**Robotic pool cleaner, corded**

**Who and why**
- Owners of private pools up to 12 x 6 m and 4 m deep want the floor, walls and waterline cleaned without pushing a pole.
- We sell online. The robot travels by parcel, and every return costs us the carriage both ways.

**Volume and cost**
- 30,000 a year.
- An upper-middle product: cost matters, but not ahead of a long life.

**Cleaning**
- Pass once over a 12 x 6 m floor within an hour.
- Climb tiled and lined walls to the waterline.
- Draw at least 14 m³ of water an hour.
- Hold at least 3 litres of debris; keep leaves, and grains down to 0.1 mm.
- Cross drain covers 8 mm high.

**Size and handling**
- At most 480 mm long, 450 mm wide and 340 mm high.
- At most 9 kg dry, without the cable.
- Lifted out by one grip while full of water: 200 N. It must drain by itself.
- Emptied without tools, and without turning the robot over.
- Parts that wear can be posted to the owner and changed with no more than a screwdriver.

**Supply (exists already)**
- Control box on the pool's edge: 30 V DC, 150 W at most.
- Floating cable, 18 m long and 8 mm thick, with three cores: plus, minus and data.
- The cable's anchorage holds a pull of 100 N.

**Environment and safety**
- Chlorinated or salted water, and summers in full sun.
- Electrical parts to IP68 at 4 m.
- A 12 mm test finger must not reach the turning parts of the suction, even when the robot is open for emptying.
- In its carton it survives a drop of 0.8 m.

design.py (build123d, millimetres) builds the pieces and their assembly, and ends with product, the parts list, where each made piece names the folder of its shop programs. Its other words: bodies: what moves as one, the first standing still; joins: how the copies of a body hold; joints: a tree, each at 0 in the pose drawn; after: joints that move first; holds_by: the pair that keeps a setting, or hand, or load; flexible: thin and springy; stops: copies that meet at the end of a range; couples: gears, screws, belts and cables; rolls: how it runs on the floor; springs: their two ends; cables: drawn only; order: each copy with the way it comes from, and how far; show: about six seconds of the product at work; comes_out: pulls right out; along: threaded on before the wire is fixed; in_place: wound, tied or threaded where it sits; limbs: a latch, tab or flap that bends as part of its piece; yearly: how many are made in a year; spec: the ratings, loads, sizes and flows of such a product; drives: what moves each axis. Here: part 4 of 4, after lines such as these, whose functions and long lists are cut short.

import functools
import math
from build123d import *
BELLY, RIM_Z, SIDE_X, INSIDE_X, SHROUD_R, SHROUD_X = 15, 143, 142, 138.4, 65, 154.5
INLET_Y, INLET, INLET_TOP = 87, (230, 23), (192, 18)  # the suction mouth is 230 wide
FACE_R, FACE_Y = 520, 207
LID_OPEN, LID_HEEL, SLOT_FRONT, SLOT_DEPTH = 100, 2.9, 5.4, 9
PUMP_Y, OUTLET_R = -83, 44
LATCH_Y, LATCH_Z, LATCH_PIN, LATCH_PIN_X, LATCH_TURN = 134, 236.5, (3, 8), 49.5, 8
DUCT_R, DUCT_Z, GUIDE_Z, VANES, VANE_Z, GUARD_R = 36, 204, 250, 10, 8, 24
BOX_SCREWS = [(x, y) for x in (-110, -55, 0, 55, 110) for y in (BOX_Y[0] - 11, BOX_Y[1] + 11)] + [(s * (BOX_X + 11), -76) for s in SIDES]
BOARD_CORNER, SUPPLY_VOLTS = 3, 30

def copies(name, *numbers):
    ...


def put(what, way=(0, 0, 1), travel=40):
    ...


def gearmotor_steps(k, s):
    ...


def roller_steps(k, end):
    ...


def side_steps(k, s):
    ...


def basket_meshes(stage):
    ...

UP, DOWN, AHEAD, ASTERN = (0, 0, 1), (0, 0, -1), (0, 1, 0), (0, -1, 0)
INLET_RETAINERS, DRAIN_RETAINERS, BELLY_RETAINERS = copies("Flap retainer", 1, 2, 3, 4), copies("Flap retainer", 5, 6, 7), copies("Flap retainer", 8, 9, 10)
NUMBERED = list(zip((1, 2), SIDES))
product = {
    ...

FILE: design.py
    "order": [
        {"put": ["Chassis-1"]}, put("Suction strip-1", DOWN), put(copies("Strip screw", 1, 2, 3), DOWN), put("Drain flap-2", DOWN), put(BELLY_RETAINERS, DOWN),
        *roller_steps(1, -1), *roller_steps(2, 1),
        {"group": "motor cover", "steps": [
            {"put": ["Motor cover-1"]}, put("Shaft seal-1"), put("Shaft seal-2"), put(["Pump motor-1", "Pump motor shaft-1"], DOWN, 130), put(copies("Pump screw", 1, 2, 3, 4), DOWN, 90),
            {"put": ["Potting-1"], "in_place": "poured"},
            put(["Socket O-ring-1", "Lamp O-ring-1"]), put(["Supply socket-1", "Filter lamp-1"]), put(["Socket nut-1", "Lamp nut-1"], DOWN), put("Control board-1", DOWN), put(copies("Board screw", 1, 2, 3, 4), DOWN)]},
        {"group": "motor unit", "steps": [
            {"put": ["Motor housing-1"]}, *gearmotor_steps(1, -1), *gearmotor_steps(2, 1),
            put("Desiccant-1", UP, 60), put("Housing O-ring-1"), put("@motor cover"), put(copies("Cover screw", *range(1, len(BOX_SCREWS) + 1))),
            put("Impeller-1"), put("Shaft screw-3")]},
        put("@motor unit", UP, 190), put(copies("Unit screw", 1, 2, 3), DOWN, 60),
        *side_steps(1, -1), *side_steps(2, 1),
        put("Cable holder-1", UP, 60), put(copies("Clamp screw", 1, 2), UP, 60), put("Strain relief-1"), put("Supply plug-1"),
        {"group": "top frame", "steps": [
            {"put": ["Top frame-1"]}, put("Cage ring-1", DOWN), put(copies("Float", 1, 2), DOWN, 130), put("Inlet flap-1"), put(INLET_RETAINERS), put("Drain flap-1", ASTERN), put(DRAIN_RETAINERS, ASTERN),
            put("Outlet guide-1"), put(copies("Guide screw", 1, 2))]},
        put("@top frame", UP, 130), put(copies("Frame screw", 1, 2, 3, 4)),
        {"group": "shell", "steps": [
            {"put": ["Shell-1"]}, put("Grille-1", ASTERN), put("Front panel-1", AHEAD), put("Fascia-1", AHEAD, 70), put(copies("Nose screw", *range(1, 8)), ASTERN, 20)]},
        put("@shell", UP, 170), put(copies("Shell screw", 1, 2, 3, 4)),
        *({"group": f"{stage} stage", "steps": [{"put": basket_meshes(stage)}, put(f"{stage} basket-1", DOWN, 220)]} for stage in ("Fine", "Coarse")),
        {"group": "inner filter", "steps": [{"put": ["@Coarse stage"]}, put("Filter handle-1"), *(put(f"Handle pin-{k}", (s, 0, 0), 20) for k, s in NUMBERED)]},
        {"group": "filter", "steps": [{"put": ["Filter support-1"]}, put("@Fine stage", UP, 240), put("@inner filter", UP, 240)]},
        put("@filter", UP, 240),
        {"group": "latch", "steps": [{"put": ["Latch bezel-1"]}, put("Latch spring-1"), put("Latch button-1", UP, 70), *(put(f"Latch pin-{k}", (s, 0, 0), 30) for k, s in NUMBERED)]},
        {"group": "lid", "steps": [{"put": ["Lid-1"]}, put("@latch", DOWN, 70), put(copies("Bezel screw", 1, 2), DOWN)]},
        put("@lid", UP, 80),  # the keeper's ramp cams the sprung latch aside
        *(put(f"Hinge pin-{k}", (s, 0, 0), 70) for k, s in NUMBERED),
    ],
    "show": [
        {"move": {"impeller": 360, "inlet flap": 55}, "seconds": 0.4},
        {"move": {"left rear wheel": -240, "right rear wheel": -240, "impeller": 2160, "roll": 290}, "seconds": 2.2, "steady": True},
        {"move": {"left rear wheel": -120, "right rear wheel": -360, "impeller": 3240}, "seconds": 1.2, "steady": True},
        {"move": {"inlet flap": 0, "latch": LATCH_TURN}, "seconds": 0.3}, {"move": {"lid": LID_OPEN}, "seconds": 0.8}, {"move": {"bail": 90}, "seconds": 0.4}, {"move": {"filter": 200}, "seconds": 0.9},
    ],
    "spec": {"size": [400, 430, 300], "grams": 8000, "volts": SUPPLY_VOLTS, "watts": 150, "ip": 68,  # the mass is dry, and estimated without the floating cable
             "loads": [{"on": "Fascia-1", "newtons": 200, "way": list(AHEAD), "at": [0, FACE_Y - 4, 172]}],  # lifted by its handle, full of water
             "flows": [{"of": "water", "bar": 0.1, "in": [0, INLET_Y, BELLY + 3], "out": [0, PUMP_Y - 20, GUIDE_Z + 10], "open": {"inlet flap": 55}, "bore": 12}]},
}
